**Kick-off: mecanum wheel robot car kit**

An education distributor wants a small robot car kit for schools and clubs, ages 8 and up. Pupils build it, program it, take it apart and use its pieces in other models. The distributor will run its own classroom trial, and wants spares for whatever pupils lose or force. Plan for 20,000 kits a year.

The car stands on four mecanum wheels. It must drive forward, sideways and diagonally, and spin on the spot.

Targets:

- Fits a storage tray: at most 210 mm long, 175 mm wide and 170 mm high, ready to drive. At most 700 g.
- At least 0.4 m/s on a smooth indoor floor, and up a 10 degree ramp.
- 20 mm free under the belly, for the pens and cables that lie about.
- 30 minutes of driving on a charge. Recharges from USB within 2 hours.
- Pupils build it without tools. No single joint or wheel needs more than 30 N by hand, and the joints last 50 rebuilds.
- Pupils will hold a driven wheel for 10 seconds, and force one round by hand. Neither may do damage.
- It should look like a racing car, with some bodywork that a child can pose and that stays put.

It must mate with:

- the building bricks that schools own: 8 mm grid, 4.8 mm round holes, 4.8 mm cross axles, 4.8 x 1.7 mm studs;
- the micro:bit card, 52 x 43 x 1.6 mm, with its edge contacts at 1.27 mm pitch;
- standard three-pin servo plugs at 2.54 mm, with ports for at least three servos of the pupils' own.

EN 71-1 and EN 62115 apply.

We have a toolroom, a moulding hall, machining, sheet metal and sample printing, with outside suppliers for castings, springs, circuit boards, fasteners, motors, cells and packaging.

The designer's answer:

**What the car asks of each wheel**

A mecanum car needs four separately driven wheels, so I start with one corner. At the 700 g limit the 10 degree ramp takes 0.7 x 9.81 x sin 10° = 1.2 N, or 0.3 N a wheel.

The wheel's diameter settles speed, torque and belly height together. I want a beam under each drive, so the lowest face lies 12 + 3.9 mm below the axle.

- A 60 mm wheel leaves 30 - 15.9 = 14 mm under the belly, and at 120 rpm it runs at 0.38 m/s. It misses both targets.
- A 100 mm wheel needs 0.015 N m on the ramp, nearly all of the 0.016 I expect from a small motor. On a 104 mm wheelbase it also leaves only 4 mm between front and rear tyres.
- An 80 mm wheel needs 0.012 N m, runs at 0.50 m/s and leaves 24 mm between the tyres. I take it.

**Nine rollers that make one circle**

Each wheel has nine rollers at 45 degrees, their axes 32.4 mm from the axle. The tyre is a barrel, 15.2 mm thick at the middle and 11.6 at the ends, so its contact line lies on the 80 mm circle. Each covers about 36 of its 40 degrees, and in the gap the wheel sinks less than 0.1 mm. The hands alternate, so that the top rollers form an X seen from above.

A one-piece wheel body would need nine slanted cores for the roller pins. Two ABS plates that meet at the middle need none: each has notches open toward the other, which a straight-pull mould can form. The inner plate's notches are 1.96 mm wide and pinch the 2 mm steel pins, so nine rollers stand by themselves while the outer plate goes on. Three screws close the pair, and a spoked cap snaps in. The rollers come to 720,000 a year, so TPE is moulded straight over an acetal core, with no tyre to fit or glue.

The inner plate is recessed, and the drive's housing reaches into it with 0.7 mm between boss and wheel. That keeps the load close to the bearing and the car 155 mm wide.

**A hand on the wheel**

Each drive is a brick servo: motor, gears and a small driver board in a case on the 8 mm grid, with a three-wire lead. Bare motors with four bridges on the main board would also work, but pupils could not plug them into other models.

The motor is a flat-sided brushed can, 8 x 10 x 12 mm. A worm would need fewer stages, but it loses far more power to friction, and that comes off the half hour. I use four spur stages, 9:28, 11:45, 13:43 and 9:26, together 1:122. They run on two fixed steel shafts and keep the case to 24 x 15.8 mm, 40 over its ears.

Forcing is the hard load case. A child who pulls the rim with 10 N puts 0.4 N m on the axle. At the output gear's 5.2 mm pitch radius that is 77 N, and over a 4 mm face at module 0.4, with a form factor of 0.3, it is 160 MPa. Acetal teeth break. So the output gear drives the axle through a clutch: six fingers on the axle lie between six ramped teeth in the gear's cup and click over at about 0.049 N m. Then the tooth sees 9.4 N, about 20 MPa. The 13:43 stage is the weakest: 3.2 N on 1.6 mm of face at module 0.25 makes 26 MPa, against about 60 at which acetal yields. The clutch also lets go before the motor stalls, which I estimate at 0.08 N m at the wheel. If the gears themselves jam, a resettable fuse in series with the motor ends the stall.

At the clutch's limit the four wheels push 4 x 0.049 / 0.04 = 4.9 N. The servo's ears are 32 mm apart, so 49 N mm loads their pins with 1.5 N. Pushing a pin in takes an estimated 18 N; what pulls one out is to be measured.

Pushing a wheel on takes an estimated 26 N. The end of the axle's bore carries that into the 1.5 mm output shaft and its blind seat, at 26 / 1.13 = 23 MPa on the shaft's 1.2 mm flat ends, past the gears. The shaft's length therefore sets the axle's end play, and I buy the shafts at +0/-0.1 mm.

**Pins a thumb can push**

A moulded tub would be stiffer and have fewer pieces, but it makes only one car. Plates and screws need tools. So the chassis is beams on the bricks' own grid: two 15-hole rails 64 mm apart, two keels below them, and cross beams over and under. Each servo is held between a mount beam above and a cross beam below. Two open frames carry the electronics' base.

The beams are ABS, which holds its size. Holes are drawn from both faces with 0.6 degrees of draft, so they are tightest, 4.8 mm, at the middle. Pockets between the holes thin the section. The pins are acetal, which is springy and slides well: 4.78 mm across, slotted, with two ribs at 4.88 and lips at 5.1 ramped both ways. I estimate 18 N to push one in. The 0.08 mm of grip asks for moulding to 0.02 on these faces. One car takes 61 loose pins, 1.2 million a year, and with those numbers every plastic piece is injection moulded.

Hood, tail panel, roll bars and wings give the racing car. The wings tilt from 34 degrees down to 35 up, and the nose lamps turn. Both stay by the ribs' friction. The lamps are clear red polycarbonate and don't light.

**Half an hour from one cell**

Driving takes about 2.6 W, so 30 minutes needs 1.3 Wh. Three AA cells side by side measure 44 x 51 mm and don't fit a 56 x 40 mm base. A lithium pouch of 37 x 20 x 6 mm does, and holds 3.7 x 0.4 = 1.48 Wh. It lies taped in a walled bay, and the level pin holes end short of that wall, so no pin can reach it. The board above is held by four screws from below, so the cell can't be taken out without a tool.

The 58 x 40 mm expansion board has the charger, a 5 V boost stage, a 3.3 V regulator, the card's upright socket, eight servo ports and eight signal ports. USB feeds the charger alone, at 0.3 A. The program doesn't draw the charging socket or the small circuit parts yet.

The servo leads run inboard of the rails and rise behind the base. Their spare length is wound into a hank behind the card.

**Assembly and service**

The factory builds servos, wheels and the controller. The clutch's cup is packed with silicone grease before its axle goes in. The pupil pins the mount beams to the rails, adds cross beams, servos and keels, then frames, nose, base and wings, plugs in the leads, pushes on the wheels and inserts the card. Wheels pull off by hand. Four long screws open a servo from its inboard side.

**Check against the brief**

- Driving in every direction: four separate drives and alternating hands allow it. To be tested.
- Size: met. 184 of 210 mm over the wheels, 155.4 of 175 wide, 149.6 of 170 to the top of the card's USB socket. Raised wings stay lower, at about 142.
- Mass: about 600 g, an estimate. To be weighed.
- Speed: 0.50 m/s at an estimated 120 rpm. To be tested.
- Ramp: 0.012 N m needed for the slope against an estimated 0.016, which leaves 0.004 for rolling friction. To be tested, with tyre grip.
- Belly: met, 24.1 mm under the cross beams against 20.
- Running time: 0.4 Ah / 0.7 A = 34 minutes with a new cell. To be tested; an aged cell may fall short, so room for a thicker one must be worked out.
- Charging: 0.4 / 0.3 = 1.3 hours plus the taper. To be tested.
- Building without tools: met. Every screw is in a unit that the factory builds.
- Hand forces: 18 N a pin and 26 N a wheel are estimates, and a piece on four pins takes 72 N unless it is pressed on corner by corner, which the building guide must show. These and the 50 rebuilds are to be tested.
- Held or forced wheel: not shown yet. The clutch should let go first, but only while it is greased. To be tested.
- Posable bodywork: wings and nose lamps move; their hold is to be tested.
- Bricks and card: met by dimension, with an 8 mm grid, 4.8 mm holes and axles, 4.8 x 1.7 mm studs and a 40-way card socket at 1.27 mm; the fits are to be tested on first mouldings.
- Servo ports: met in number, four spare against three. But four wheel motors starting together take 4 x 0.55 = 2.2 A, all the boost stage gives, so added servos must not start with them. The board must see to that, or get a stronger stage.
- EN 71-1 and EN 62115: to be tested.
- Spares: no set is listed yet. It must be agreed with the distributor, whose trial will show what gets lost or forced.

Some weak spots stay open. The clutch depends on its grease: dry, I estimate it holds to 0.085 N m or more, and the motor may stall first. Unless the grease proves to last, the clutch's ramps must be made shallower. The cell's plug runs at its full 3.5 A when all wheels start, and above it as the cell runs down, so the wheels must start in turn or the plug must be a bigger one. The boost stage is the part of the circuit I trust least until it has run. The roller cores' flanges clear the floor by only 0.3 mm, so this is a car for smooth floors, not carpet. The roll bars and the tail lamp each sit on one friction pin, and a hand can turn them.

design.py (build123d, millimetres) builds the pieces and their assembly, and ends with product, the parts list, where each made piece names the folder of its shop programs. Part 1 of 3:

FILE: design.py
"""Mecanum wheel robot car: a kit of pin-joined beams on four brick servos. The nose points to -y, +x is the car's left."""
import math
from functools import cache

from build123d import *


# ---- The beam system: Technic grid, pin hole, cross axle and stud. They grip by 0.08, so these faces want moulding to 0.02, closer than usual
PITCH = 8
HALF = PITCH / 2
BEAM_W, BEAM_H = 7.4, 7.8
EYE_R, FACE = BEAM_W / 2, BEAM_H / 2
HOLE_D, CBORE_D, CBORE_DEPTH = 4.8, 6.2, 0.8
POCKET_W, POCKET_RIB, POCKET_DEPTH = 5, 1.4, 2.8
AXLE_D, AXLE_ARM = 4.8, 1.84
AXLE_HOLE_D, AXLE_HOLE_ARM, AXLE_GRIP_D, AXLE_SLIT = 4.86, 1.86, 4.72, 1  # the eye is slit, and springs on two of the axle's tips
STUD_D, STUD_H, STUD_BORE = 4.8, 1.7, 3
DRAFT = 0.6
SLOPE = math.tan(math.radians(DRAFT))
PIN_D, PIN_BORE, PIN_SHORT = 4.78, 3, 0.15
COLLAR_D, COLLAR_H = 5.9, 0.8
LIP_D, LIP_L, LIP_FLATS, LIP_LEAD, LIP_BACK = 5.1, 0.8, 2.4, 30, 35  # ramps in and out, in degrees to the axis
PIN_SLOT_W, PIN_SLOT_L, WING_SLOT = 1, 6, 1  # the last is how far the wing pin's short slot runs past the middle of its collar
RIB_D, RIB_W = 4.88, 0.8  # friction ribs, tight in the hole

# ---- Chassis: the centre height of each layer, and the stations along and across the car
WHEEL_D = 80
AXLE_Z = WHEEL_D / 2
UNDER_Z, KEEL_Z, CHIN_Z, MOUNT_Z, RAIL_Z, CROSS_Z, DECK_Z, RISER_Z, BASE_Z, POST_Z, WING_Z = (AXLE_Z + PITCH * (k - 1.5) for k in range(11))
RAIL_X, KEEL_X, SPAN_X, CORNER_X = 4 * PITCH, PITCH, 2 * PITCH, 3 * PITCH
CROSS_Y, DASH_Y, BLOCK_Y, HINGE_Y, SERVO_Y, END_Y, NOSE_Y = (k * PITCH for k in range(2, 9))

# ---- Roll bar, curved panel, lamps and wings
BAR_LEG, BAR_KNEE, BAR_ARM = 2 * PITCH, 2 * PITCH, 6 * PITCH
BAR_TILT = 32  # its tail lies on the rear cross beam
PANEL_X, PANEL_RISE, PANEL_RUN, SKIN = 3 * PITCH + FACE, PITCH, 2 * PITCH, 1.2
PANEL_CROWN = [(-2.7, 2.9), (5, 9.5), (14, PANEL_RISE + FACE)]
PANEL_LINING = [(-2.7, 1), (5.6, 8.5), (12.9, 10.7)]
PANEL_POCKET = [(3.6, 5.5), (12.2, 5.5), (12.2, 10.2), (7, 8.8)]
SCOOP_D, SHROUD_D, SCOOP_SLIT_W, SCOOP_SLIT_H = 7.8, 10, 3, 1
TOOTH_SLIT, BAR_SLIT, LINK_SLIT = 8, 4.4, 4.2  # how far the slit runs from the axle
TOOTH_L = 20
TOOTH_ROWS = [(1.2, 3.4, 7), (9, 3.2, 5.2), (15, 2.2, 3.4), (TOOTH_L, 0.7, 1.4)]  # from the axle, half width, height
LAMP_D, LAMP_H, LAMP_STUD_D, LAMP_STUD_H, LAMP_STUD_BORE = 7.8, 3.2, 4.7, 4, 2.6
WING_SPLAY, WING_L, WING_SET_BACK = 39, 54, 2
WING_ROOT, WING_TIP = [(13, 0.2), (20.4, -8)], [(10, 3), (17, 0.2)]  # crown and edge of the skin, outward and up
WING_CUT = [(WING_L - 1.5, -5), (WING_L, 4), (43, 18.5)]
WING_STEP, WING_SPINE, WING_BOSS, WING_DIMPLE_D, WING_DIMPLE = 18, 40, 12, 3, 0.2
WING_RANGE, LAMP_RANGES = [-34, 35], ([-162, 162], [-146, 162])  # until they meet a wheel, or a wing's link the beam ahead of it

# ---- Mecanum wheel: z is its axle, z = 0 its middle
WHEEL_X, WHEEL_HALF = 59, 18.7
ROLLERS, ROLLER_CIRCLE, ROLLER_ANGLE = 9, 32.4, 45
LOBE = 360 / ROLLERS
TREAD_R, TREAD_END_R, TREAD_HALF, TREAD_SEAM = WHEEL_D / 2 - ROLLER_CIRCLE, 5.8, 16, 0.06
CORE_R, CORE_FLANGE_R, CORE_FLANGE, CORE_NOSE_R, CORE_HALF = 3.5, 5.2, 1.3, 2.3, 18  # flanges and lobes stay 0.3 off the floor
ROLLER_PIN_D, ROLLER_PIN_L, ROLLER_BORE = 2, 42, 2.25
CORE_GROOVE, CORE_GROOVE_DEPTH = 0.4, 0.15
TAB_AT = CORE_HALF + 0.2
PIN_POCKET, PIN_SEAT, PIN_FUNNEL = ROLLER_PIN_D + 0.1, ROLLER_PIN_D - 0.04, 0.6  # in the outer plate, in the inner plate, and their lead-in
PLATE_RIM = [(4, 35.4, 35.1), (10, 35.2, 34.7), (14, 35.9, 34.8), (17, 38, 35.3), (20, 39.1, 36.2), (24, 39.2, 37), (27.5, 38.6, 36.2), (30.5, 36.6, 34.5), (34, 33.6, 32.4),
             (38.5, 33.8, 33.2)]  # angle, radius at the tab's full height, radius at the face
TAB_FULL_Z = 13
FLAT_FROM, FLAT_TO, VALLEY_AT = 4, 22.5, 33.5
VALLEY_ROWS = [(23.3, 0.3), (42, 13.5)]  # radius, depth
LINING_ROWS = [(20, 16.8), (38, 12.4)]  # radius, where the wall beside a roller would meet the axial line through its middle
PLATE_WALL, DRUM_R, DRUM_BORE_R, RECESS_R, CAP_SEAT_R = 2.2, 24.3, 22, 24.2, 22.8  # the seat clears the cap's gate; the cap's legs centre it
INNER_FLOOR, OUTER_FLOOR, FLOOR = 11.7, 8.4, 1.8
SPIGOT_R, SPIGOT_H = 23.1, 1.5
WHEEL_SCREWS, WHEEL_SCREW_R, WHEEL_SCREW_D, WHEEL_SCREW_L, WELL_D, WELL_FLOOR = 3, 17, 2.2, 9.5, 5, 2
VENT_D, VENT_R = 3, 11
PILOT_H, PILOT_PLAY = 4, 0.2  # collars round the outer plate's screw bosses
HUB_AF, HUB_L, HUB_FLANGE_D, HUB_FLANGE_H, HUB_PLAY = 9, 7.7, 12, 1.5, 0.14  # the axle spreads the hub into this play
CAP_R, CAP_Z, CAP_RING_R, CAP_WALL, CAP_DEPTH = 22.3, 17, 19, 1.2, 2.8
CAP_DISH = [(3.4, 13.4), (CAP_RING_R, 16.2)]
CAP_SPOKES, CAP_DOTS, CAP_DOT_D, CAP_BORE = 5, 15, 1.1, 4.5
CAP_NUT_R, CAP_NUT_AT, CAP_NUT_D = 4.6, 18, 1.4  # five dummy wheel nuts
CAP_SWEEP, CAP_RIB, CAP_GROOVE = 3.2, 1, 0.7  # the spokes' edges touch a circle of this radius
CAP_WINDOWS, CAP_BLADE = [(-8, 22), (22, 40)], (40, 64)  # from and to, at the ring
LEG_R, LEG_AT, LEG_W, LEG_T, LEG_BARB, LEG_TIP = 13, 11, 2.4, 1, 0.4, 4.6
LEG_LEDGE = OUTER_FLOOR - FLOOR - 0.2

# ---- Brick servo: z is its axle, x runs through the ears, z = 0 at the ears' holes
CASE_X, CASE_Y, CASE_WALL, CASE_PANEL = 12, 7.9, 1.2, 0.4
ROOM_X, ROOM_Y = CASE_X - CASE_WALL, 6
CASE_BOTTOM, LOW_SEAM, HIGH_SEAM, CASE_TOP, BOSS_TOP, BOSS_D = -16.5, -6, 4, 11, 14.6, 10
EAR_X, EAR_BOTTOM, EAR_SLIT, EAR_GROOVE, EAR_SOCKET, EAR_SOCKET_DEPTH = 2 * PITCH, -5.6, 1, 1.8, 4.8, 2.2
CASE_SCREW_X, CASE_SCREW_Y, CASE_SCREW_D, CASE_SCREW_L, CASE_SCREW_SEAT = 10.15, 5.75, 1.4, 24, -15.2
CASE_SCREW_HOLE, SEAT_X, SEAT_Y = CASE_SCREW_D + 0.1, CASE_SCREW_X - 1.5, CASE_SCREW_Y - 1.5
POST_R, SERVO_DECK, MOTOR_FACE, CEILING = 1.87, 1.3, -0.6, CASE_TOP - CASE_WALL
DOWEL_X, DOWEL_Y, DOWEL_D, DOWEL_H, DOWEL_BOSS_D, DOWEL_SLOT = 7.9, 6.2, 1.4, 1.6, 2.6, 0.3  # two pegs set the top cover on the body, one in a hole and one in a slot
TONGUE_L, TONGUE_T, TONGUE_H = 4, 1, 1.2  # two tongues and the motor set the bottom cover
SHIFT, BACKLASH, DEDENDUM, ROOT_ROUND = 0.35, 0.08, 1.3, 0.4  # in modules
STAGES = [(0.2, 9, 28), (0.25, 11, 45), (0.25, 13, 43), (0.4, 9, 26)]  # module, pinion and wheel, from the motor on: 1:122 in all
CENTRES = [module * (pinion + wheel) / 2 for module, pinion, wheel in STAGES]
OUTPUT_X = 4
MIDDLE_X = OUTPUT_X - CENTRES[-1]
MOTOR_X = MIDDLE_X - CENTRES[0]
FIRST_GEAR, SECOND_GEAR, THIRD_GEAR, OUTPUT_GEAR = (1.35, 2.25, 3.75), (2.5, 3.5, 5.65), (3.8, 5.4, 9.7), (5.7, 6.5, 9.7)  # foot, top of the wheel or floor, top
PINION_Z = (1.1, 2.5)
GEAR_HUB, GEAR_RIM, GEAR_WEB_DEPTH, GATE_DIMPLE_D = 0.5, 0.8, 0.25, 1.2
OUTPUT_SHAFT, MIDDLE_SHAFT = (1.5, -2.5, 16), (1, -0.1, 12)  # diameter, foot, length
OUTPUT_PRESS, MIDDLE_PRESS, SHAFT_BOSS_D, GEAR_PLAY = 0.025, 0.015, 3.6, 0.04  # both shafts are also shut in between blind seats
SHAFT_SHORT = 0.1  # the shafts set the end play: they are bought up to this much under length, and never over
# The overload clutch: fingers of the output axle lie between the teeth in the output gear's cup, and, greased, click over them at the peak torque
PEAK_TORQUE = 0.049  # N m
FINGERS, FINGER_R, FINGER_T, FINGER_GAP, FINGER_TIP, FINGER_ROOT = 6, 3.55, 0.8, 1, 6.6, 11.2
CUP_R, DETENT_R, DETENT_CREST, DETENT_RAMP, DETENT_H, DETENT_PRELOAD = 3.65, 3.28, 0.6, 30, 0.8, 0.03
CLUTCH_HUB_D, SLEEVE_D, SLEEVE_PLAY, CLUTCH_TOP = 3.1, 4.6, 0.08, 12
JOURNAL_D, JOURNAL_PLAY, JOURNAL_TOP, OUTPUT_AXLE_L = 5.2, 0.12, 14.8, 8.5
MOTOR_D, MOTOR_FLATS, MOTOR_L, MOTOR_NOSE_D, MOTOR_TAG_Y, MOTOR_TAG_HOLE = 10, 8, 12, 3.6, 3, 1
DRIVER_Z, DRIVER_T, DRIVER_X, DRIVER_Y, DRIVER_NOTCH = -13.8, 0.8, 10.5, 5.7, 2.4
WIRE_D, WIRE_PITCH, LEAD_PAD_PITCH, LEAD_X, LEAD_HOLE = 1.1, 1.2, 1.8, 0.6, 0.7
GROMMET_L, GROMMET_D, GROMMET_FLANGE_D, GROMMET_GRIP = 6.6, 3, 4.2, 0.1  # the lead's plug passes the grommet's window
GROMMET_FLANGE_H = DRIVER_Z - CASE_BOTTOM - CASE_WALL
WHEEL_Y = SERVO_Y + OUTPUT_X

# ---- Expansion board, its base and the card
BOARD_L, BOARD_W, BOARD_T, BOARD_CORNER = 58.12, 40, 1.6, 4
STANDOFF_D, STANDOFF_H, STANDOFF_SPIGOT, BOARD_SCREW_D, BOARD_SCREW_L, BOARD_SCREW_GRIP = 5.5, 5, 4, 2.5, 8, 3
BASE_FLOOR, STANDOFF_HOLE = 1.2, STANDOFF_SPIGOT + 0.1
BOARD_Z = BASE_Z + FACE + STANDOFF_H
BOARD_TOP = BOARD_Z + BOARD_T
CELL_L, CELL_W, CELL_T, CELL_BOARD, TAPE_T = 37, 20, 6, 4, 0.5
BLIND_GROOVE, BAY_WALL = 1, 1.1  # room for a pin's lips, and the wall between them and the cell
CELL_Z = BASE_Z - FACE + BASE_FLOOR + TAPE_T
CELL_SOCKET, CELL_SOCKET_SIZE, CELL_PLUG_SIZE, CELL_WAYS = (11, -14.3), (6.1, 8.25, 2), (4.6, 6.5, 1.6), 1.5  # Molex Pico-Lock 1.5, 3 ways
CELL_PLUG_X, CELL_PLUG_Z, CELL_BEND, CELL_WIRE_D = CELL_SOCKET[0] + 1.2, BOARD_Z - CELL_SOCKET_SIZE[2] / 2, 4.8, 1.1  # AWG 24
SOCKET_Y, SOCKET_L, SOCKET_W, SOCKET_H, SOCKET_FLOOR, SOCKET_WAYS, SOCKET_PITCH = -9.3, 56.5, 6.2, 10.1, 3.1, 40, 1.27
SOCKET_POST_X, SOCKET_POST_D, SOCKET_POST_L, SOCKET_POST_HOLE = 27, 1.2, 2.4, 1.4  # two soldered hold-down posts
CARD_L, CARD_H, CARD_T, CARD_CORNER = 52, 43, 1.6, 3  # BBC micro:bit
CARD_HOLES, CARD_HOLE_D, CARD_HOLE_Z = (-21.6, -11.4, 0, 11.4, 21.6), 4, 8
CARD_MIDDLE, CARD_LED_PITCH, CARD_BUTTON_X = 22, 4, 21
HEADER, HEADER_PIN, HEADER_OUT, HEADER_TAIL, HEADER_HOLE, PORTS = 2.54, 0.64, 6, 3, 1, 8
IO_AT, SERVO_AT, I2C_AT = (-17.5, 0), (12, 6), (24.9, 1.3)
MOTOR_PORTS = [(-16, 14), (16, 14)]
PLUG_H = 14
LANE_X, LANE_Y = 14.1, 29.8  # where the leads rise through the wing mount
HANK_AT, HANK_R, HANK_LEAD = (5.5, 19.5, 117), 4.5, 3.7

X, Y, Z = Vector(1, 0, 0), Vector(0, 1, 0), Vector(0, 0, 1)
ON_FLOOR = (Align.CENTER, Align.CENTER, Align.MIN)


def polar(radius, angle):
    return radius * math.cos(math.radians(angle)), radius * math.sin(math.radians(angle))


def row(count, pitch=PITCH):
    return [pitch * (k - (count - 1) / 2) for k in range(count)]


def outline(points, plane=Plane.XY):
    """A face through points; three points in a list are an arc."""
    with BuildSketch(plane) as sketch:
        with BuildLine():
            runs = [p if isinstance(p, list) else [p] for p in points]
            for run, after in zip(runs, runs[1:] + runs[:1]):
                if len(run) == 3:
                    ThreePointArc(*run)
                if math.dist(run[-1], after[0]) > 1e-6:
                    Line(run[-1], after[0])
        make_face()
    return sketch.sketch


def turned(points, axis=Axis.Z):
    """A solid of revolution: (radius, z) about Z, or (x, radius) about X."""
    with BuildPart() as solid:
        revolve(outline(points, Plane.XZ if axis == Axis.Z else Plane.XY), axis)
    return solid.part


def peg(diameter, start, end):
    """A round boss or hole from z = start, narrowing by the draft toward z = end."""
    return turned([(0, start), (diameter / 2, start), (diameter / 2 - SLOPE * abs(end - start), end), (0, end)])


def slab(x0, x1, y0, y1, z0, z1):
    return Solid.make_box(x1 - x0, y1 - y0, z1 - z0, Plane((x0, y0, z0)))


def cross(diameter, arm):
    with BuildSketch() as sketch:
        Rectangle(diameter + 1, arm)
        Rectangle(arm, diameter + 1)
        Circle(diameter / 2, mode=Mode.INTERSECT)
    return sketch.sketch


@cache
def pin_hole(far_counterbore=True):
    """The standard hole along z, through one beam. It is drawn from both faces, or from +z alone if it has no far counterbore."""
    step, bore, seat = FACE - CBORE_DEPTH, HOLE_D / 2, CBORE_D / 2
    near = [(bore + SLOPE * step, step), (seat, step), (seat + SLOPE, HALF), (0, HALF)]
    far = [*[(r, -z) for r, z in near[::-1]], (bore, 0)] if far_counterbore else [(0, -step - 0.2), (bore - SLOPE * step / 1.2, -step - 0.2)]
    return turned(far + near)


@cache
def axle_hole(slit=PITCH, half=HALF):
    """The standard cross hole along z, narrowest at its middle. A slit runs so far along +x; the two tips on y grip, and all else is clear."""
    lean = 0.9 * SLOPE * half
    waist = lambda size: [(size / 2 + lean, half), (size / 2, 0), (size / 2 + lean, -half)]
    blade = lambda width, plane: outline([*waist(width), *[(-a, z) for a, z in waist(width)[::-1]]], plane)
    with BuildPart() as hole:
        for plane, diameter in ((Plane.XZ, AXLE_GRIP_D), (Plane.YZ, AXLE_HOLE_D)):
            add(extrude(blade(AXLE_HOLE_ARM, plane), HALF, both=True, mode=Mode.PRIVATE) & turned([(0, half), *waist(diameter), (0, -half)]))
        add(extrude(blade(AXLE_SLIT, Plane.YZ), slit, X, mode=Mode.PRIVATE) & turned([(0, half), *waist(2 * slit), (0, -half)]))
    return hole.part


@cache
def web_pockets():
    """The two pockets in the upper face between neighbouring holes."""
    with BuildPart() as pockets:
        with BuildSketch(Plane.XY.offset(HALF)):
            Rectangle(PITCH, POCKET_W)
            Rectangle(PITCH, POCKET_RIB, mode=Mode.SUBTRACT)
            with GridLocations(PITCH, 0, 2, 1):
                Circle(EYE_R, mode=Mode.SUBTRACT)
        extrude(amount=-POCKET_DEPTH, taper=DRAFT)
    return pockets.part


def lip_groove(width):
    """A groove from below, across a hole along y, in which the pin's lips open."""
    r, depth = LIP_D / 2 + 0.15, 6
    side = [(width / 2 - SLOPE * r, r), (width / 2 + SLOPE * depth, -depth)]
    with BuildPart() as groove:
        extrude(outline([(-r - SLOPE * depth, -depth), [(-r, 0), (0, r - 0.01), (r, 0)], (r + SLOPE * depth, -depth)], Plane.XZ), width, both=True)
        extrude(outline([*side, *[(-y, z) for y, z in side[::-1]]], Plane.YZ), HALF, both=True, mode=Mode.INTERSECT)
    return groove.part


def both_faces(places):
    return [place * Rot(turn, 0, 0) for place in places for turn in (0, 180)]


# ---------------------------------------------------------------- Beams and panels
@cache
def make_beam(holes):
    with BuildPart() as beam:
        with BuildSketch() as plan:
            SlotOverall((holes - 1) * PITCH + BEAM_W, BEAM_W)
        extrude(amount=FACE, both=True, taper=DRAFT)
        with GridLocations(PITCH, 0, holes, 1):
            add(pin_hole(), mode=Mode.SUBTRACT)
        with Locations(*both_faces([Pos(x, 0) for x in row(holes - 1)])):
            add(web_pockets(), mode=Mode.SUBTRACT)
    return beam.part


def make_beam_3():
    return make_beam(3)


def make_beam_5():
    return make_beam(5)


def make_beam_7():
    return make_beam(7)


def make_beam_9():
    return make_beam(9)


def make_beam_15():
    return make_beam(15)


def make_roll_bar():
    """Double-bent beam: its front axle hole is the origin, the leg runs along y and the arm along x."""
    top = BAR_LEG + BAR_KNEE
    knee = Pos(0, BAR_LEG) * Rot(0, 0, 45)
    knee_l = BAR_KNEE * math.sqrt(2)
    with BuildPart() as bar:
        with BuildSketch() as plan:
            for start, end in (((0, 0), (0, BAR_LEG)), ((0, BAR_LEG), (BAR_KNEE, top)), ((BAR_KNEE, top), (BAR_KNEE + BAR_ARM, top))):
                SlotCenterPoint((Vector(start) + Vector(end)) / 2, end, BEAM_W)
            fillet([plan.vertices().sort_by_distance(inside)[0] for inside in ((EYE_R, BAR_LEG - 1, 0), (BAR_KNEE + 1, top - EYE_R, 0))], 1)
        extrude(amount=FACE, both=True, taper=DRAFT)
        arm = [BAR_KNEE + PITCH * k for k in range(BAR_ARM // PITCH)]
        with Locations((0, PITCH), (0, BAR_LEG), *[(x, top) for x in arm]):
            add(pin_hole(), mode=Mode.SUBTRACT)
        with Locations(Rot(0, 0, 90), Pos(BAR_KNEE + BAR_ARM, top) * Rot(0, 0, 180)):
            add(axle_hole(BAR_SLIT), mode=Mode.SUBTRACT)
        for width, depth in ((HOLE_D, FACE), (CBORE_D - 0.6, CBORE_DEPTH)):
            with BuildSketch(*[Plane(place * Pos(0, 0, FACE)) for place in both_faces([knee * Pos(knee_l / 2, 0)])]):
                SlotCenterToCenter(knee_l - 2 * PITCH, width)
            extrude(amount=-depth, taper=DRAFT, mode=Mode.SUBTRACT)
        with Locations(*both_faces([Pos(0, PITCH + HALF) * Rot(0, 0, 90), *[Pos(x + HALF, top) for x in arm[:-1]]])):
            add(web_pockets(), mode=Mode.SUBTRACT)
    return bar.part


def side_holes():
    """Where the level holes of the frame and the base lie; each one's z points outward."""
    ends = [Plane((side * CORNER_X, y, 0), Y, X * side) for side in (1, -1) for y in row(3)]
    flanks = [Plane((x, side * CROSS_Y, 0), X, Y * side) for side in (1, -1) for x in row(3, SPAN_X)]
    return [plane.location for plane in ends], [plane.location for plane in flanks]


def open_frame():
    """The 5 x 7 block with its level holes, and the sunk field round those in each end."""
    ends, flanks = side_holes()
    with BuildPart() as frame:
        with BuildSketch():
            RectangleRounded(2 * CORNER_X + BEAM_W + 0.2, 2 * CROSS_Y + BEAM_W + 0.2, EYE_R)
        extrude(amount=FACE, both=True, taper=DRAFT)
        with Locations(*ends, *flanks):
            add(pin_hole(False), mode=Mode.SUBTRACT)
        with Locations(ends[1], ends[4]):
            add(end_pockets(), mode=Mode.SUBTRACT)
        with GridLocations(2 * KEEL_X, 2 * CROSS_Y, 2, 2):
            add(pin_hole(), mode=Mode.SUBTRACT)
    return frame.part


@cache
def end_pockets():
    """Pockets between the three holes of an end, and half pockets beyond them."""
    with BuildPart() as pockets:
        with GridLocations(PITCH, 0, 4, 1):
            add(web_pockets())
        Box(3 * PITCH + 1, PITCH, 2 * PITCH, mode=Mode.INTERSECT)
    return pockets.part


def make_frame():
    """A notch in the opening behind each level hole frees the pin's lips."""
    ends, flanks = side_holes()
    with BuildPart() as frame:
        add(open_frame())
        with BuildSketch() as room:
            RectangleRounded(2 * CORNER_X - BEAM_W, 2 * CROSS_Y - BEAM_W, 0.5)
            for holes, size in ((ends, (2, CBORE_D)), (flanks, (CBORE_D, 2))):
                with Locations(*[(hole * Pos(0, 0, CBORE_DEPTH - FACE - 1)).position for hole in holes]):
                    Rectangle(*size)
        for amount in (FACE, -FACE):
            extrude(room.sketch, amount, taper=-DRAFT, mode=Mode.SUBTRACT)
        with GridLocations(2 * CORNER_X, 2 * CROSS_Y, 2, 2):
            add(pin_hole(), mode=Mode.SUBTRACT)
    return frame.part


def blind_grooves():
    """Each level hole of the base ends in a groove from below, short of the cell's bay."""
    behind = Pos(0, 0, CBORE_DEPTH - FACE - BLIND_GROOVE / 2)
    return [placed((hole * behind).position, Plane(hole).x_dir) * lip_groove(BLIND_GROOVE) for holes in side_holes() for hole in holes]


def make_base():
    """The frame's outline with a walled bay for the cell, and screw seats in the corners."""
    inset = FACE - CBORE_DEPTH + BLIND_GROOVE + BAY_WALL
    with BuildPart() as base:
        add(open_frame())
        with BuildSketch(Plane.XY.offset(BASE_FLOOR - FACE)):
            RectangleRounded(2 * (CORNER_X - inset), 2 * (CROSS_Y - inset), 0.5)
        extrude(amount=BEAM_H, taper=-DRAFT, mode=Mode.SUBTRACT)
        add(blind_grooves(), mode=Mode.SUBTRACT)
        with GridLocations(2 * CORNER_X, 2 * CROSS_Y, 2, 2):
            add(peg(BOARD_SCREW_D * 2 + 0.5, -HALF, FACE - BOARD_SCREW_GRIP), mode=Mode.SUBTRACT)
            Cylinder(BOARD_SCREW_D / 2 + 0.2, PITCH, mode=Mode.SUBTRACT)
    return base.part


def panel_pocket(side=1):
    """The pocket between the two holes in a cheek of the panel."""
    mouth = outline(PANEL_POCKET, Plane.YZ.offset(side * PANEL_X))
    return loft([mouth, mouth.scale(0.93, about=mouth.center()).moved(Pos(-side * 6, 0))], ruled=True, mode=Mode.PRIVATE)


def scoop_slit():
    """The window at the foot of a scoop's back wall, open from below."""
    with BuildPart() as slit:
        with BuildSketch(Plane.XY.offset(FACE + SCOOP_SLIT_H)):
            with Locations((0, SHROUD_D / 2 - 0.4)):
                Rectangle(SCOOP_SLIT_W, 2)
        extrude(amount=-PITCH - SCOOP_SLIT_H, taper=-DRAFT)
    return slit.part


def make_panel():
    """Curved panel, 7 x 3: x across, the origin on the line of the low holes, the high holes at +y."""
    top, rear, under, middle = PANEL_RISE + FACE, PANEL_RUN + FACE, PANEL_RISE - EYE_R, PANEL_X - BEAM_H - 0.1
    lean = FACE * SLOPE
    nose = [(-FACE, 0), (-3.6, 1.6), PANEL_CROWN[0]]
    back = Plane((0, PANEL_RUN, PANEL_RISE), X, Y).location
    with BuildPart() as panel:
        skin = [(lean - FACE, -FACE), nose, PANEL_CROWN, (rear - lean, top), (rear, PANEL_RISE), (rear - lean, under), (PANEL_LINING[2][0] + 2 * lean, under), PANEL_LINING[::-1], (PANEL_LINING[0][0] - 2 * lean, -FACE)]
        extrude(outline(skin, Plane.YZ), middle, both=True)
        cheek = [nose, PANEL_CROWN, [(PANEL_RUN, top), (PANEL_RUN + 3.8, PANEL_RISE + 0.1), (PANEL_RUN, under)], (5, under), [(FACE, -0.5), (-0.3, -FACE), (-FACE, 0)]]
        for side in (1, -1):
            extrude(outline(cheek, Plane.YZ.offset(side * middle)), PANEL_X - middle, X * side)
            inside = [(side * x, z) for x, z in ((middle - 0.6, -HALF), (middle - 0.6 - 2 * PITCH * SLOPE, top), (middle, top), (middle, -HALF))]
            add(extrude(outline(cheek, Plane.YZ), PANEL_X, both=True, mode=Mode.PRIVATE) & extrude(outline(inside, Plane.XZ), PANEL_LINING[2][0] + 0.3, both=True, mode=Mode.PRIVATE))
        with BuildPart(mode=Mode.PRIVATE) as bosses:
            with GridLocations(2 * SPAN_X, 0, 2, 1):
                add(peg(BEAM_W + 0.1, FACE, -FACE))
                add(peg(SHROUD_D, top, FACE - SKIN))
            extrude(outline([(-3, -HALF), (-3, 1.5), [(-2.2, 2.6), (5.3, 9), (14, top - 0.6)], (14, -HALF)], Plane.YZ), PANEL_X, both=True, mode=Mode.INTERSECT)
        add(bosses.part)
        with GridLocations(2 * SPAN_X, 0, 2, 1):
            add(pin_hole(), mode=Mode.SUBTRACT)
            add(peg(SCOOP_D, top, FACE), mode=Mode.SUBTRACT)
            add(scoop_slit(), mode=Mode.SUBTRACT)
        with Locations(*[Pos(x, 0) * back for x in row(5)]):
            add(pin_hole(False), mode=Mode.SUBTRACT)
        for side in (1, -1):
            with Locations(*[Plane((side * CORNER_X, y, z), Y, X * side) for y, z in ((PANEL_RUN, PANEL_RISE), (0, 0))]):
                add(pin_hole(False), mode=Mode.SUBTRACT)
            add(panel_pocket(side), mode=Mode.SUBTRACT)
            with Locations(Pos(side * (PANEL_X - BEAM_H + CBORE_DEPTH - 0.53), PANEL_RUN, PANEL_RISE) * Rot(0, 0, 90)):
                add(lip_groove(1.06), mode=Mode.SUBTRACT)
    return panel.part


def wing_body(wall, beyond=0):
    """All that lies under the wing's skin, or a wall further in; beyond carries it on past both edges and both ends."""
    sections = []
    for x in (-beyond, WING_L + beyond):
        (y1, z1), (y2, z2) = [[a + (b - a) * x / WING_L for a, b in zip(root, tip)] for root, tip in zip(WING_ROOT, WING_TIP)]
        crown = [(2, FACE - wall), (y1 - 0.4 * wall, z1 - wall), (y2 - wall, z2 - 0.75 * wall)]
        low = -3 * PITCH - beyond
        points = [(-FACE - beyond, low), (-FACE - beyond, FACE - wall), crown, (y2 + beyond, z2 - 0.75 * wall), (y2 + beyond, low)] if beyond else [(0.3 - FACE, low), (-FACE, FACE), crown, (y2 - 0.3, low)]
        sections.append(outline(points, Plane.YZ.offset(x)))
    return loft(sections, ruled=True, mode=Mode.PRIVATE)


def root_wall(section, thickness):
    """A section that stands at the wing's root, with draft on its inner face."""
    reach = 2 * PITCH
    with BuildPart() as wall:
        extrude(outline(section, Plane.YZ), PITCH, both=True)
        extrude(outline([(-2, -reach), (thickness - SLOPE * reach, -reach), (thickness + SLOPE * reach, reach), (-2, reach)], Plane.XZ), 2 * reach, both=True, mode=Mode.INTERSECT)
    return wall.part


def wing_rib(y, z):
    """A rib with a round foot about (y, z), which rises into the skin."""
    lean = SLOPE * 2 * PITCH
    return root_wall([(y - EYE_R - lean, 2 * PITCH + z), [(y - EYE_R, z), (y, z - EYE_R), (y + EYE_R, z)], (y + EYE_R + lean, 2 * PITCH + z)], BEAM_H - CBORE_DEPTH - 0.1)


@cache
def make_right_wing():
    """Tapered fairing: x along it from the root, the origin in the hole that carries it."""
    low = (PANEL_RUN, -PANEL_RISE)
    with BuildPart(mode=Mode.PRIVATE) as room:
        add(wing_body(SKIN, 1))
        add([wing_rib(0, 0), wing_rib(*low), root_wall([(0, -3.5), (PANEL_RUN, -3.5), (PANEL_RUN, PITCH), (0, PITCH)], SKIN)], mode=Mode.SUBTRACT)
        extrude(outline([(-5, -1), (-2.5, -1), (-1.8, 1.7), (0.3, 2.8), (0.3, 5), (-5, 5)], Plane.YZ.offset(PITCH + 0.3)), WING_STEP - PITCH, X, mode=Mode.SUBTRACT)
        with BuildSketch(Plane.XY.offset(PITCH)):
            with Locations(((WING_STEP + WING_SPINE) / 2 - 1, -2)):
                RectangleRounded(WING_SPINE - WING_STEP + 2, 10.4, 1)
        extrude(amount=-PITCH - EYE_R, taper=DRAFT, mode=Mode.SUBTRACT)
        with Locations((WING_BOSS, PANEL_RUN)):
            add(peg(BEAM_W + 0.1, 0, -PANEL_RISE - FACE), mode=Mode.SUBTRACT)
            add(peg(SHROUD_D + 0.8, PITCH, FACE - PANEL_RISE - SKIN), mode=Mode.SUBTRACT)
    with BuildPart() as wing:
        add(wing_body(0))
        add(room.part, mode=Mode.SUBTRACT)
        extrude(outline([*WING_CUT, (43, 30), (70, 30), (70, -5)]), 30, both=True, mode=Mode.SUBTRACT)
        edge = [(-5, 0), [(-EYE_R, 0), (-2.6, 2.8), (0.4, FACE)], (0.4, 5), (-5, 5)]
        extrude(outline(edge, Plane.YZ.offset(-1)), WING_STEP + 1, X, mode=Mode.SUBTRACT)
        with Locations(*[Plane((FACE, y, z), Y, -X) for y, z in ((0, 0), low)], *[Plane((WING_SPINE - HALF - PITCH * k, 0, 0), X, -Y) for k in range(3)]):
            add(pin_hole(False), mode=Mode.SUBTRACT)
        with Locations((WING_BOSS, *low)):
            add(pin_hole(), mode=Mode.SUBTRACT)
            add(peg(SCOOP_D, 2 * PITCH, FACE), mode=Mode.SUBTRACT)
        with Locations((WING_BOSS, 0.2, FACE)):
            Cylinder(WING_DIMPLE_D / 2, 2 * WING_DIMPLE, mode=Mode.SUBTRACT)
    return wing.part


def mirrored(part, plane=Plane.XZ):
    with BuildPart() as other:
        add(mirror(part, plane, mode=Mode.PRIVATE))
    return other.part


def make_left_wing():
    return mirrored(make_right_wing())


@cache
def make_right_link():
    """Wing link: a half-width eye about z, and an axle socket along x one pitch above it."""
    bore, seat = HOLE_D / 2, CBORE_D / 2
    lug = [[polar(EYE_R, 20), (0, -EYE_R), polar(EYE_R, 180)], (-WING_SET_BACK - 3, PITCH - 1.5), (1, PITCH - 1.5)]
    with BuildPart() as link:
        loft([outline(lug), outline(lug).scale(1 - FACE * SLOPE / 3, about=(0, 0, 0)).moved(Pos(0, 0, -FACE))], ruled=True)
        with Locations(Plane((-WING_SET_BACK, PITCH, 0), Y, X)):
            Cylinder(EYE_R, BEAM_H)
            add(axle_hole(LINK_SLIT), rotation=(0, 0, 90), mode=Mode.SUBTRACT)
        add(turned([(0, 0), (seat, 0), (seat, -0.9), (bore + 0.2, -0.9), (bore, -1.2), (bore, CBORE_DEPTH - FACE), (seat, CBORE_DEPTH - FACE), (seat, -HALF), (0, -HALF)]), mode=Mode.SUBTRACT)
    return link.part


def make_left_link():
    return mirrored(make_right_link(), Plane.XY)


def tooth_blade(wall):
    rows = TOOTH_ROWS if not wall else [(4.8, 3.3, 6.2), *TOOTH_ROWS[1:3]]
    sections = [outline([(wall - w, -FACE - wall), (w - wall, -FACE - wall), (0.9 * w - wall, 0.45 * h - FACE - wall / 2), (0.3 * (w - wall), h - FACE - 1.4 * wall), (0.3 * (wall - w), h - FACE - 1.4 * wall),
                         (wall - 0.9 * w, 0.45 * h - FACE - wall / 2)], Plane.YZ.offset(x)) for x, w, h in rows]
    return loft(sections, ruled=True, mode=Mode.PRIVATE)


def make_pointed_lamp():
    with BuildPart() as lamp:
        add(peg(BEAM_W + 0.1, -FACE, FACE))
        add(tooth_blade(0))
        add(tooth_blade(SKIN), mode=Mode.SUBTRACT)
        add(axle_hole(TOOTH_SLIT), mode=Mode.SUBTRACT)
    return lamp.part


def make_round_lamp():
    """A round plate; its stud points to -z, and is slit so that the halves spring on their two ribs."""
    stud = lambda r: [(0, -LAMP_STUD_H), (r - 0.3, -LAMP_STUD_H), (r, 0.5 - LAMP_STUD_H), (r + SLOPE * (LAMP_STUD_H - 0.5), 0)]
    with BuildPart() as lamp:
        add(turned([*stud(RIB_D / 2), (0, 0)]))
        Box(LAMP_D, RIB_W, 2 * LAMP_STUD_H, mode=Mode.INTERSECT)
        add(turned([*stud(LAMP_STUD_D / 2), (LAMP_D / 2 - 0.4, 0), (LAMP_D / 2 - 0.38, LAMP_H - SKIN), (LAMP_D / 2, LAMP_H - SKIN), (LAMP_D / 2 - 0.02, LAMP_H), (0, LAMP_H)]))
        add(peg(HOLE_D, LAMP_H, SKIN), mode=Mode.SUBTRACT)
        add(peg(LAMP_STUD_BORE, -LAMP_STUD_H, 0), mode=Mode.SUBTRACT)
        slit = [(PIN_SLOT_W / 2, 0), (PIN_SLOT_W / 2 + SLOPE * LAMP_STUD_H, -LAMP_STUD_H)]
        extrude(outline([*slit, *[(-x, z) for x, z in slit[::-1]]], Plane.XZ), HALF, both=True, mode=Mode.SUBTRACT)
    return lamp.part


# ---------------------------------------------------------------- Pins: x is their axis, x = 0 the collar
def pin_slot(start, end):
    with BuildPart() as slot:
        with BuildSketch():
            with Locations(((start + end) / 2, 0)):
                SlotOverall(end - start, PIN_SLOT_W)
        extrude(amount=HALF, both=True)
    return slot.part


@cache
def pin_end(length):
    """A slotted end with its half of the collar, two friction ribs and two low lips, which are ramped both ways: a thumb pushes it in, and a pinch pulls it out."""
    tip, rise = length - PIN_SHORT, (LIP_D - PIN_D) / 2
    lip, nose = tip - LIP_L, PIN_D / 2 - 0.1
    back, lead = rise / math.tan(math.radians(LIP_BACK)), (LIP_D / 2 - nose) / math.tan(math.radians(LIP_LEAD))
    with BuildPart() as end:
        add(turned([(lip, 0), (lip, PIN_D / 2), (lip + back, LIP_D / 2), (tip - lead, LIP_D / 2), (tip, nose), (tip, 0)], Axis.X))
        Box(2 * length, LIP_D + 1, LIP_FLATS, mode=Mode.INTERSECT)
        with BuildSketch(Plane.YZ):
            Circle(RIB_D / 2)
            Rectangle(RIB_D + 1, RIB_W, mode=Mode.INTERSECT)
        extrude(amount=lip + back)
        add(turned([(0, 0), (0, COLLAR_D / 2), (COLLAR_H, COLLAR_D / 2), (COLLAR_H, PIN_D / 2), (tip - lead, PIN_D / 2), (tip, nose - 0.1), (tip, 0)], Axis.X))
        add(pin_bore(length), mode=Mode.SUBTRACT)
        add(pin_slot(max(length - PIN_SLOT_L, 1), length + PIN_SLOT_W), mode=Mode.SUBTRACT)
    return end.part


def pin_bore(length):
    return turned([(0, 0), (0, PIN_BORE / 2 - SLOPE * length), (length, PIN_BORE / 2), (length, 0)], Axis.X)


def two_ended(first, second):
    with BuildPart() as pin:
        add(pin_end(first))
        add(pin_end(second), rotation=(0, 0, 180))
    return pin.part


def make_short_pin():
    return two_ended(PITCH, PITCH)


def make_long_pin():
    """A window lets the ribs give in the first of the two beams on its long end."""
    with BuildPart() as pin:
        add(two_ended(PITCH, 2 * PITCH))
        add(pin_slot(-PITCH - 0.5, -COLLAR_H), mode=Mode.SUBTRACT)
    return pin.part


def make_wing_pin():
    """The short end's slot runs on through the collar, so that its halves are nearly as long as those of a full end."""
    with BuildPart() as pin:
        add(two_ended(PITCH, HALF))
        add(pin_slot(-HALF - PIN_SLOT_W, WING_SLOT), mode=Mode.SUBTRACT)
    return pin.part


def make_half_bush():
    half = FACE / 2
    with BuildPart() as bush:
        add([peg(BEAM_W, 0, end) for end in (half, -half)])
        add(axle_hole(), mode=Mode.SUBTRACT)
    return bush.part


def make_half_pin():
    with BuildPart() as pin:
        add(pin_end(PITCH))
        add(turned([(0, STUD_BORE / 2 - 0.1), (0, COLLAR_D / 2), (-COLLAR_H, COLLAR_D / 2), (-COLLAR_H, STUD_D / 2), (-COLLAR_H - STUD_H, STUD_D / 2), (-COLLAR_H - STUD_H, STUD_BORE / 2)], Axis.X))
    return pin.part


def make_axle_pin():
    with BuildPart() as pin:
        extrude(Plane.ZY * cross(AXLE_D, AXLE_ARM), BEAM_H, -X)
        add(turned([(0, 0), (0, AXLE_D), (1 - BEAM_H, AXLE_D), (-BEAM_H + 0.4, AXLE_D / 2 + 0.05), (-BEAM_H, AXLE_D / 2 - 0.4), (-BEAM_H, 0)], Axis.X), mode=Mode.INTERSECT)
        add(pin_end(PITCH))
        add(turned([(0, 0), (0, PIN_D / 2), (1, PIN_D / 2), (1, 0)], Axis.X))
    return pin.part


def make_eye_pin():
    """An eye about z, with a pin along x."""
    with BuildPart() as pin:
        with BuildSketch():
            Circle(EYE_R)
        extrude(amount=FACE, both=True, taper=DRAFT)
        add(turned([(2, 0), (2, COLLAR_D / 2), (HALF, COLLAR_D / 2), (HALF, 0)], Axis.X))
        with Locations((HALF, 0)):
            add(pin_end(PITCH))
        add(pin_hole(), mode=Mode.SUBTRACT)
    return pin.part


def make_pin_block():
    """Three units along y, with two upright holes, a level hole between them and four pins along x."""
    with BuildPart() as block:
        with BuildSketch():
            SlotOverall(2 * PITCH + BEAM_W, BEAM_W, rotation=90)
        extrude(amount=FACE, both=True, taper=DRAFT)
        with Locations(*[Pos(0, y) * Rot(0, 0, turn) for y in (-PITCH, PITCH) for turn in (0, 180)]):
            add(turned([(2, 0), (2, COLLAR_D / 2), (HALF, COLLAR_D / 2), (HALF, 0)], Axis.X))
            with Locations((HALF, 0)):
                add(pin_end(PITCH))
        with Locations((0, -PITCH), (0, PITCH), Rot(0, 90, 0)):
            add(pin_hole(), mode=Mode.SUBTRACT)
    return block.part


# ---------------------------------------------------------------- Wheels. Hand A: front left and rear right; hand B is its mirror image
def roller_place(k, hand=1):
    """Roller k of a wheel; its z is the roller's axis."""
    return Rot(0, 0, LOBE * k) * Pos(ROLLER_CIRCLE, 0, 0) * Rot(-hand * ROLLER_ANGLE, 0, 0)


def roller_room(reach):
    """The room under one lobe: the tab's face, the ceiling, and the wall beside the roller."""
    ceiling, tab = WHEEL_HALF - PLATE_WALL, TAB_AT / math.sin(math.radians(ROLLER_ANGLE))
    (x0, side0), (x1, side1) = LINING_ROWS
    section = lambda x, side: outline([(-side - 1, -1), (tab + 1, -1), (tab - ceiling, ceiling), (ceiling - side, ceiling)], Plane.YZ.offset(x))
    return loft([section(x0, side0), section(x1, side1), section(reach, side1)], ruled=True, mode=Mode.PRIVATE)


def drum(start=0):
    return turned([(0, start), (DRUM_R, start), (DRUM_R + 1, WHEEL_HALF), (0, WHEEL_HALF)])


@cache
def lobed_plate():
    """What both plates share: the drum and nine faceted lobes."""
    def rim(z):
        rounding, lean = max(z - TAB_FULL_Z, 0) / (WHEEL_HALF - TAB_FULL_Z), 2 * SLOPE * (z - TAB_FULL_Z)
        lobe = [(full + (face - full) * rounding ** 2 - lean, angle) for angle, full, face in PLATE_RIM]
        with BuildSketch(Plane.XY.offset(z)) as sketch:
            with BuildLine():
                for k in range(ROLLERS):
                    Spline(*[polar(r, angle + LOBE * k) for r, angle in lobe], polar(lobe[0][0], lobe[0][1] + LOBE * (k + 1)))
            make_face()
        return sketch.sketch

    def valley(radius, depth):
        ends = [Vector(*polar(radius, angle), WHEEL_HALF) for angle in (FLAT_TO, FLAT_FROM + LOBE)]
        foot = ends[0] + (ends[1] - ends[0]) * ((VALLEY_AT - FLAT_TO) / (FLAT_FROM + LOBE - FLAT_TO)) - Z * depth
        return Face(Wire.make_polygon([ends[0], foot, ends[1], ends[1] + Z, ends[0] + Z]))

    with BuildPart() as plate:
        loft([rim(2), rim(TAB_FULL_Z)], ruled=True)
        loft([rim(TAB_FULL_Z), rim((TAB_FULL_Z + WHEEL_HALF) / 2), rim(WHEEL_HALF)])
        with PolarLocations(0, ROLLERS):
            add(roller_room(48), mode=Mode.SUBTRACT)
        add(drum())
        with PolarLocations(0, ROLLERS):
            add(Solid.make_loft([valley(*r).outer_wire() for r in VALLEY_ROWS], ruled=True), mode=Mode.SUBTRACT)
    return plate.part


def pin_pockets(width):
    """The notches for the roller pins' ends, open toward the other plate, each with a funnel at its mouth."""
    end, side, bed = ROLLER_PIN_L / 2 + 0.1, width / 2, max(width, ROLLER_PIN_D) / 2
    corners = [(roller_place(0) * Pos(0, y, z)).position for y, z in ((-bed, TAB_AT - 1), (-bed, end), (bed, end))]
    notch = [*[(p.Y, p.Z) for p in corners], (corners[2].Y + 7 * SLOPE, corners[2].Z - 7)]
    mouth = lambda z, flare: outline([(-side - flare, -bed), (side + flare, -bed), (side + flare, bed + end - z + flare), (-side - flare, bed + end - z + flare)], Plane(roller_place(0)).offset(z))
    with BuildPart(mode=Mode.PRIVATE) as pocket:
        extrude(outline(notch, Plane.YZ.offset(ROLLER_CIRCLE)), width, both=True)
        extrude(outline([(ROLLER_CIRCLE + way * (side + SLOPE * (TAB_FULL_Z - z)), z) for way, z in ((1, 0), (1, WHEEL_HALF), (-1, WHEEL_HALF), (-1, 0))], Plane.XZ), WHEEL_HALF, both=True, mode=Mode.INTERSECT)
        loft([mouth(TAB_AT - 0.1, PIN_FUNNEL + 0.1), mouth(TAB_AT + PIN_FUNNEL + 0.2, -0.2)], ruled=True)
    return [Rot(0, 0, LOBE * k) * pocket.part for k in range(ROLLERS)]


def hexagon(across_flats, z):
    with BuildSketch(Plane.XY.offset(z)) as sketch:
        RegularPolygon(across_flats / 2, 6, major_radius=False)
    return sketch.sketch


@cache
def make_inner_plate_a():
    """Its notches pinch the roller pins, so that they stand while the outer plate is put on; three collars guide and clock that plate."""
    pilot = (WELL_D + PILOT_PLAY) / 2 - SLOPE * (OUTER_FLOOR - FLOOR + 1)
    with BuildPart() as plate:
        add(lobed_plate())
        add(pin_pockets(PIN_SEAT), mode=Mode.SUBTRACT)
        add(turned([(0, 0.1), (0, -SPIGOT_H), (SPIGOT_R - 0.3, -SPIGOT_H), (SPIGOT_R, 0.3 - SPIGOT_H), (SPIGOT_R, 0.1)]))
        add(turned([(0, INNER_FLOOR), (CAP_R, INNER_FLOOR), (RECESS_R, WHEEL_HALF), (0, WHEEL_HALF)]), mode=Mode.SUBTRACT)
        add(peg(2 * DRUM_BORE_R, -SPIGOT_H, INNER_FLOOR - FLOOR), mode=Mode.SUBTRACT)
        add(peg(HUB_FLANGE_D + 1.5, INNER_FLOOR - 1, INNER_FLOOR - HUB_L))
        extrude(hexagon(HUB_AF + HUB_PLAY, INNER_FLOOR - HUB_L), HUB_L, taper=DRAFT, mode=Mode.SUBTRACT)
        with PolarLocations(WHEEL_SCREW_R, WHEEL_SCREWS):
            add(peg(WELL_D + 2.6, INNER_FLOOR - 1, -PILOT_H))
            add(turned([(0, 0), (pilot, 0), (pilot + SLOPE * PILOT_H, 0.4 - PILOT_H), (pilot + 0.45, -PILOT_H), (0, -PILOT_H)]), mode=Mode.SUBTRACT)
            add(peg(WELL_D, INNER_FLOOR, WELL_FLOOR), mode=Mode.SUBTRACT)
            Cylinder(WHEEL_SCREW_D / 2 + 0.2, 2 * WELL_FLOOR, mode=Mode.SUBTRACT)
        with PolarLocations(VENT_R, WHEEL_SCREWS, 60):
            Cylinder(VENT_D / 2, WHEEL_HALF, align=ON_FLOOR, mode=Mode.SUBTRACT)
    return plate.part


@cache
def make_outer_plate_a():
    under = OUTER_FLOOR - FLOOR
    hub_top = HUB_L + HUB_FLANGE_H + HUB_PLAY - INNER_FLOOR
    with BuildPart() as plate:
        add(lobed_plate())
        add(pin_pockets(PIN_POCKET), mode=Mode.SUBTRACT)
        add(turned([(0, OUTER_FLOOR), (CAP_SEAT_R - 0.08, OUTER_FLOOR), (CAP_SEAT_R + 0.06, CAP_Z - 1), (RECESS_R, WHEEL_HALF), (0, WHEEL_HALF)]), mode=Mode.SUBTRACT)
        add(turned([(0, 0), (DRUM_BORE_R, 0), (DRUM_BORE_R - 0.15, under), (0, under)]), mode=Mode.SUBTRACT)
        add(peg(2 * SPIGOT_R + 0.25, 0, SPIGOT_H + 0.2), mode=Mode.SUBTRACT)
        add(peg(HUB_FLANGE_D - 1, under + 1, hub_top))  # holds the hub down
        add(peg(HUB_FLANGE_D - 4, hub_top, under), mode=Mode.SUBTRACT)
        with PolarLocations(WHEEL_SCREW_R, WHEEL_SCREWS):
            add(peg(WELL_D, under + 1, 0))
            add(peg(0.8 * WHEEL_SCREW_D + 0.06, 0, OUTER_FLOOR), mode=Mode.SUBTRACT)
        with BuildSketch(Plane.XY.offset(under)):
            with PolarLocations(LEG_R - 0.95, CAP_SPOKES, LEG_AT):
                Rectangle(2, LEG_W + 0.4)
        extrude(amount=FLOOR, mode=Mode.SUBTRACT)
    return plate.part


def cap_dish(drop):
    """All that lies above the cap's dished face once that is lowered by drop."""
    (r0, z0), (r1, z1) = CAP_DISH
    return turned([(r0, z0 - drop), (r1, z1 - drop), (r1, CAP_Z), (r0, CAP_Z)])


def spoke_pocket(start, end, depth):
    """The sunk wedge between two swept ribs."""
    ring, middle = CAP_RING_R - 0.1, (start + end) / 2
    apex = polar(CAP_SWEEP / math.cos(math.radians(end - middle)), middle + math.degrees(math.acos(CAP_SWEEP / ring)))
    with BuildPart() as pocket:
        with BuildSketch() as wedge:
            Polygon(apex, polar(ring, start), polar(ring, middle), polar(ring, end), align=None)
            offset(amount=-CAP_RIB / 2, kind=Kind.INTERSECTION)
            fillet(wedge.vertices(), 0.55)
        extrude(amount=WHEEL_HALF)
        add(cap_dish(depth), rotation=(0, 0, middle + 180), mode=Mode.INTERSECT)
    return pocket.part


def cap_leg_windows():
    """Above each barb the cavity's steel passes through the cap."""
    section = lambda z, r0, r1, half: outline([(r0, -half), (r1, -half), (r1, half), (r0, half)], Plane.XY.offset(z))
    window = loft([section(LEG_LEDGE, LEG_R, LEG_R + 1, LEG_W / 2 + 0.05), section(CAP_Z - 3, LEG_R - 0.4, LEG_R + 1.4, LEG_W / 2 + 0.45)], ruled=True, mode=Mode.PRIVATE)
    with BuildPart() as windows:
        with PolarLocations(0, CAP_SPOKES, LEG_AT):
            add(window)
    return windows.part

@cache
def make_cap_a():
    (r0, z0), (r1, z1) = CAP_DISH
    body, ledge = CAP_DEPTH + CAP_WALL, LEG_LEDGE
    with BuildPart() as cap:
        add(turned([(0, z0 - CAP_DEPTH), (CAP_BORE / 2, z0 - CAP_DEPTH), (CAP_BORE / 2 + 0.05, z0 + 0.5), (r0 - 0.2, z0 + 0.5), (r0, z0), (r1, z1), (r1 + 0.2, CAP_Z), (CAP_R - 0.1, CAP_Z), (CAP_R, OUTER_FLOOR),
                    (CAP_R - 1.3, OUTER_FLOOR), (CAP_R - 1.4, CAP_Z - 1.6), (r1 + 0.6, CAP_Z - 1.6), (r1 + 0.5, z1 - body), (r1, z1 - body), (r0, z0 - body), (0, z0 - body)]))
        wedges = [*[(*window, CAP_DEPTH) for window in CAP_WINDOWS], (*CAP_BLADE, CAP_GROOVE)]
        add([spoke_pocket(start + turn, end + turn, depth) for turn in range(0, 360, 360 // CAP_SPOKES) for start, end, depth in wedges], mode=Mode.SUBTRACT)
        with Locations((0, 0, CAP_Z)):
            with PolarLocations((r1 + CAP_R) / 2 + 0.1, CAP_DOTS):
                Cylinder(CAP_DOT_D / 2, 1, mode=Mode.SUBTRACT)
        with Locations((0, 0, z0)):
            with PolarLocations(CAP_NUT_R, CAP_SPOKES, CAP_NUT_AT):
                Cylinder(CAP_NUT_D / 2, 1.6, mode=Mode.SUBTRACT)
        leg = [(LEG_R - LEG_T - 0.3, z1 - body - 0.6), (LEG_R - LEG_T, LEG_TIP), (LEG_R - 0.3, LEG_TIP), (LEG_R + LEG_BARB + 0.05, ledge - 0.3), (LEG_R + LEG_BARB + 0.05, z1 - body - 0.6)]
        with PolarLocations(0, CAP_SPOKES, LEG_AT):
            add(extrude(outline(leg, Plane.XZ), LEG_W / 2, both=True, mode=Mode.PRIVATE))
        add(cap_leg_windows(), mode=Mode.SUBTRACT)
    return cap.part


def make_inner_plate_b():
    return mirrored(make_inner_plate_a())


def make_outer_plate_b():
    return mirrored(make_outer_plate_a())


def make_cap_b():
    return mirrored(make_cap_a())


def make_hub():
    """Slit from end to end; the hexagon in the inner plate keeps the torque from opening it."""
    with BuildPart() as hub:
        extrude(hexagon(HUB_AF, 0), -HUB_L, taper=DRAFT)
        add(peg(HUB_FLANGE_D, 0, HUB_FLANGE_H))
        with Locations((0, 0, (HUB_FLANGE_H - HUB_L) / 2)):
            add(axle_hole(PITCH, (HUB_FLANGE_H + HUB_L) / 2), mode=Mode.SUBTRACT)
    return hub.part


def make_roller_core():
    flange, groove = TREAD_HALF + CORE_FLANGE, TREAD_HALF + CORE_FLANGE / 2 - 0.1
    seam = [(CORE_FLANGE_R, groove - CORE_GROOVE / 2), (CORE_FLANGE_R - CORE_GROOVE_DEPTH, groove), (CORE_FLANGE_R, groove + CORE_GROOVE / 2)]
    half = [(CORE_R, TREAD_HALF), (CORE_FLANGE_R, TREAD_HALF), *seam, (CORE_FLANGE_R, flange - 0.3), (CORE_FLANGE_R - 0.3, flange), (CORE_NOSE_R + 0.2, flange), (CORE_NOSE_R, CORE_HALF),
            (ROLLER_BORE / 2 + SLOPE * CORE_HALF / 2, CORE_HALF)]
    return turned([*half, (ROLLER_BORE / 2, 0), *[(r, -z) for r, z in half[::-1]]])


def make_roller_tread():
    """A barrel whose crown lies on the wheel's circle, with the mould's seam round its middle."""
    quarter = TREAD_R - (TREAD_R - TREAD_END_R) / 4
    half = [(TREAD_R - TREAD_SEAM, 0.15), (quarter - TREAD_SEAM / 2, TREAD_HALF / 2), (TREAD_END_R, TREAD_HALF)]
    return turned([(TREAD_R, 0), half, (CORE_R, TREAD_HALF), (CORE_R, -TREAD_HALF), [(r, -z) for r, z in half[::-1]]])


def make_dowel(diameter, length):
    """ISO 2338."""
    edge = diameter / 10
    return turned([(0, 0), (diameter / 2 - edge, 0), (diameter / 2, edge), (diameter / 2, length - edge), (diameter / 2 - edge, length), (0, length)])


def make_screw(diameter, length, head_d, head_h, point):
    """Pan head with a cross recess."""
    tip = (0.1 * diameter, point - length) if point > 0.5 else (diameter / 2 - point, point - length)
    with BuildPart() as screw:
        add(turned([(0, -length), (tip[0], -length), (diameter / 2, tip[1]), (diameter / 2, 0), (head_d / 2, 0), (head_d / 2, head_h * 0.55), (head_d / 3, head_h), (0, head_h)]))
        extrude(Pos(0, 0, head_h) * cross(head_d / 2, head_d / 8), -head_h / 2, mode=Mode.SUBTRACT)
    return screw.part


# ---------------------------------------------------------------- Servo
def teeth(module, count, shift, z):
    """Involute teeth of 20 degrees with round roots, the first on +x. A pinion's are a little shorter than standard, a wheel's as much longer."""
    pressure, pitch_r = math.radians(20), module * count / 2
    base, root, tip = pitch_r * math.cos(pressure), pitch_r + module * (shift - DEDENDUM), pitch_r + module * (1 + 0.8 * shift)
    involute = lambda r: math.tan(a := math.acos(min(base / r, 1))) - a
    half = lambda r: math.degrees((math.pi / 2 + 2 * shift * math.tan(pressure) - BACKLASH) / count + involute(pitch_r) - involute(r))
    foot, step = root + module * ROOT_ROUND, 360 / count
    start = max(base, foot)
    flank = [start, (start + tip) / 2, tip]
    points = []
    for k in range(count):
        at = step * k
        points += [[polar(r, at - half(r)) for r in flank], [polar(r, at + half(r)) for r in flank[::-1]], [polar(foot, at + half(foot)), polar(root, at + step / 2), polar(foot, at + step - half(foot))]]
    return outline(points, Plane.XY.offset(z))


def compound_gear(stage, heights, shaft):
    """The wheel of one stage, and on it the pinion of the next."""
    (module, _, count), (next_module, next_count, _) = STAGES[stage:stage + 2]
    foot, shoulder, top = heights
    bore = (shaft[0] + GEAR_PLAY) / 2
    with BuildPart() as gear:
        extrude(teeth(module, count, -SHIFT, foot), shoulder - foot, Z)
        extrude(teeth(next_module, next_count, SHIFT, shoulder), top - shoulder, Z)
        Cylinder(bore, top, align=ON_FLOOR, mode=Mode.SUBTRACT)
        hub, rim, web = shaft[0] / 2 + GEAR_HUB, module * count / 2 - GEAR_RIM, foot + GEAR_WEB_DEPTH
        add(turned([(hub, foot), (rim, foot), (rim - 0.05, web), (hub + 0.05, web)]), mode=Mode.SUBTRACT)  # the gate lies sunk in the web
    return gear.part


def make_first_gear():
    return compound_gear(0, FIRST_GEAR, MIDDLE_SHAFT)


def make_second_gear():
    return compound_gear(1, SECOND_GEAR, OUTPUT_SHAFT)


def make_third_gear():
    return compound_gear(2, THIRD_GEAR, MIDDLE_SHAFT)


def detents(z, inset=0):
    """The clutch's teeth, ramped both ways; inset moves the ramps inward."""
    ramp, rise = math.radians(DETENT_RAMP), CUP_R - DETENT_R
    crest, run = DETENT_CREST / 2 - inset / math.sin(ramp), rise / math.tan(ramp)
    with BuildSketch(Plane.XY.offset(z)) as sketch:
        with PolarLocations(DETENT_R, FINGERS):
            Polygon((0, -crest), (rise, -crest - run), (2 * rise, 0), (rise, crest + run), (0, crest), align=None)
    return sketch.sketch


def make_output_gear():
    """A toothed cup that turns on the output axle's hub, and drives it through the clutch's teeth."""
    (module, _, count), (foot, floor, top) = STAGES[-1], OUTPUT_GEAR
    lean, sleeve = SLOPE * (top - floor), SLEEVE_D / 2
    with BuildPart() as gear:
        extrude(teeth(module, count, -SHIFT, foot), top - foot, Z)
        add(turned([(sleeve + lean, floor), (CUP_R, floor), (CUP_R + lean, top), (sleeve, top)]), mode=Mode.SUBTRACT)
        extrude(detents(floor), DETENT_H)
        Cylinder((CLUTCH_HUB_D + SLEEVE_PLAY) / 2, top, align=ON_FLOOR, mode=Mode.SUBTRACT)
        with Locations((DETENT_R, 0)):
            add(peg(GATE_DIMPLE_D, foot, foot + GEAR_WEB_DEPTH), mode=Mode.SUBTRACT)  # the gate lies sunk, clear of the third gear's teeth
    return gear.part
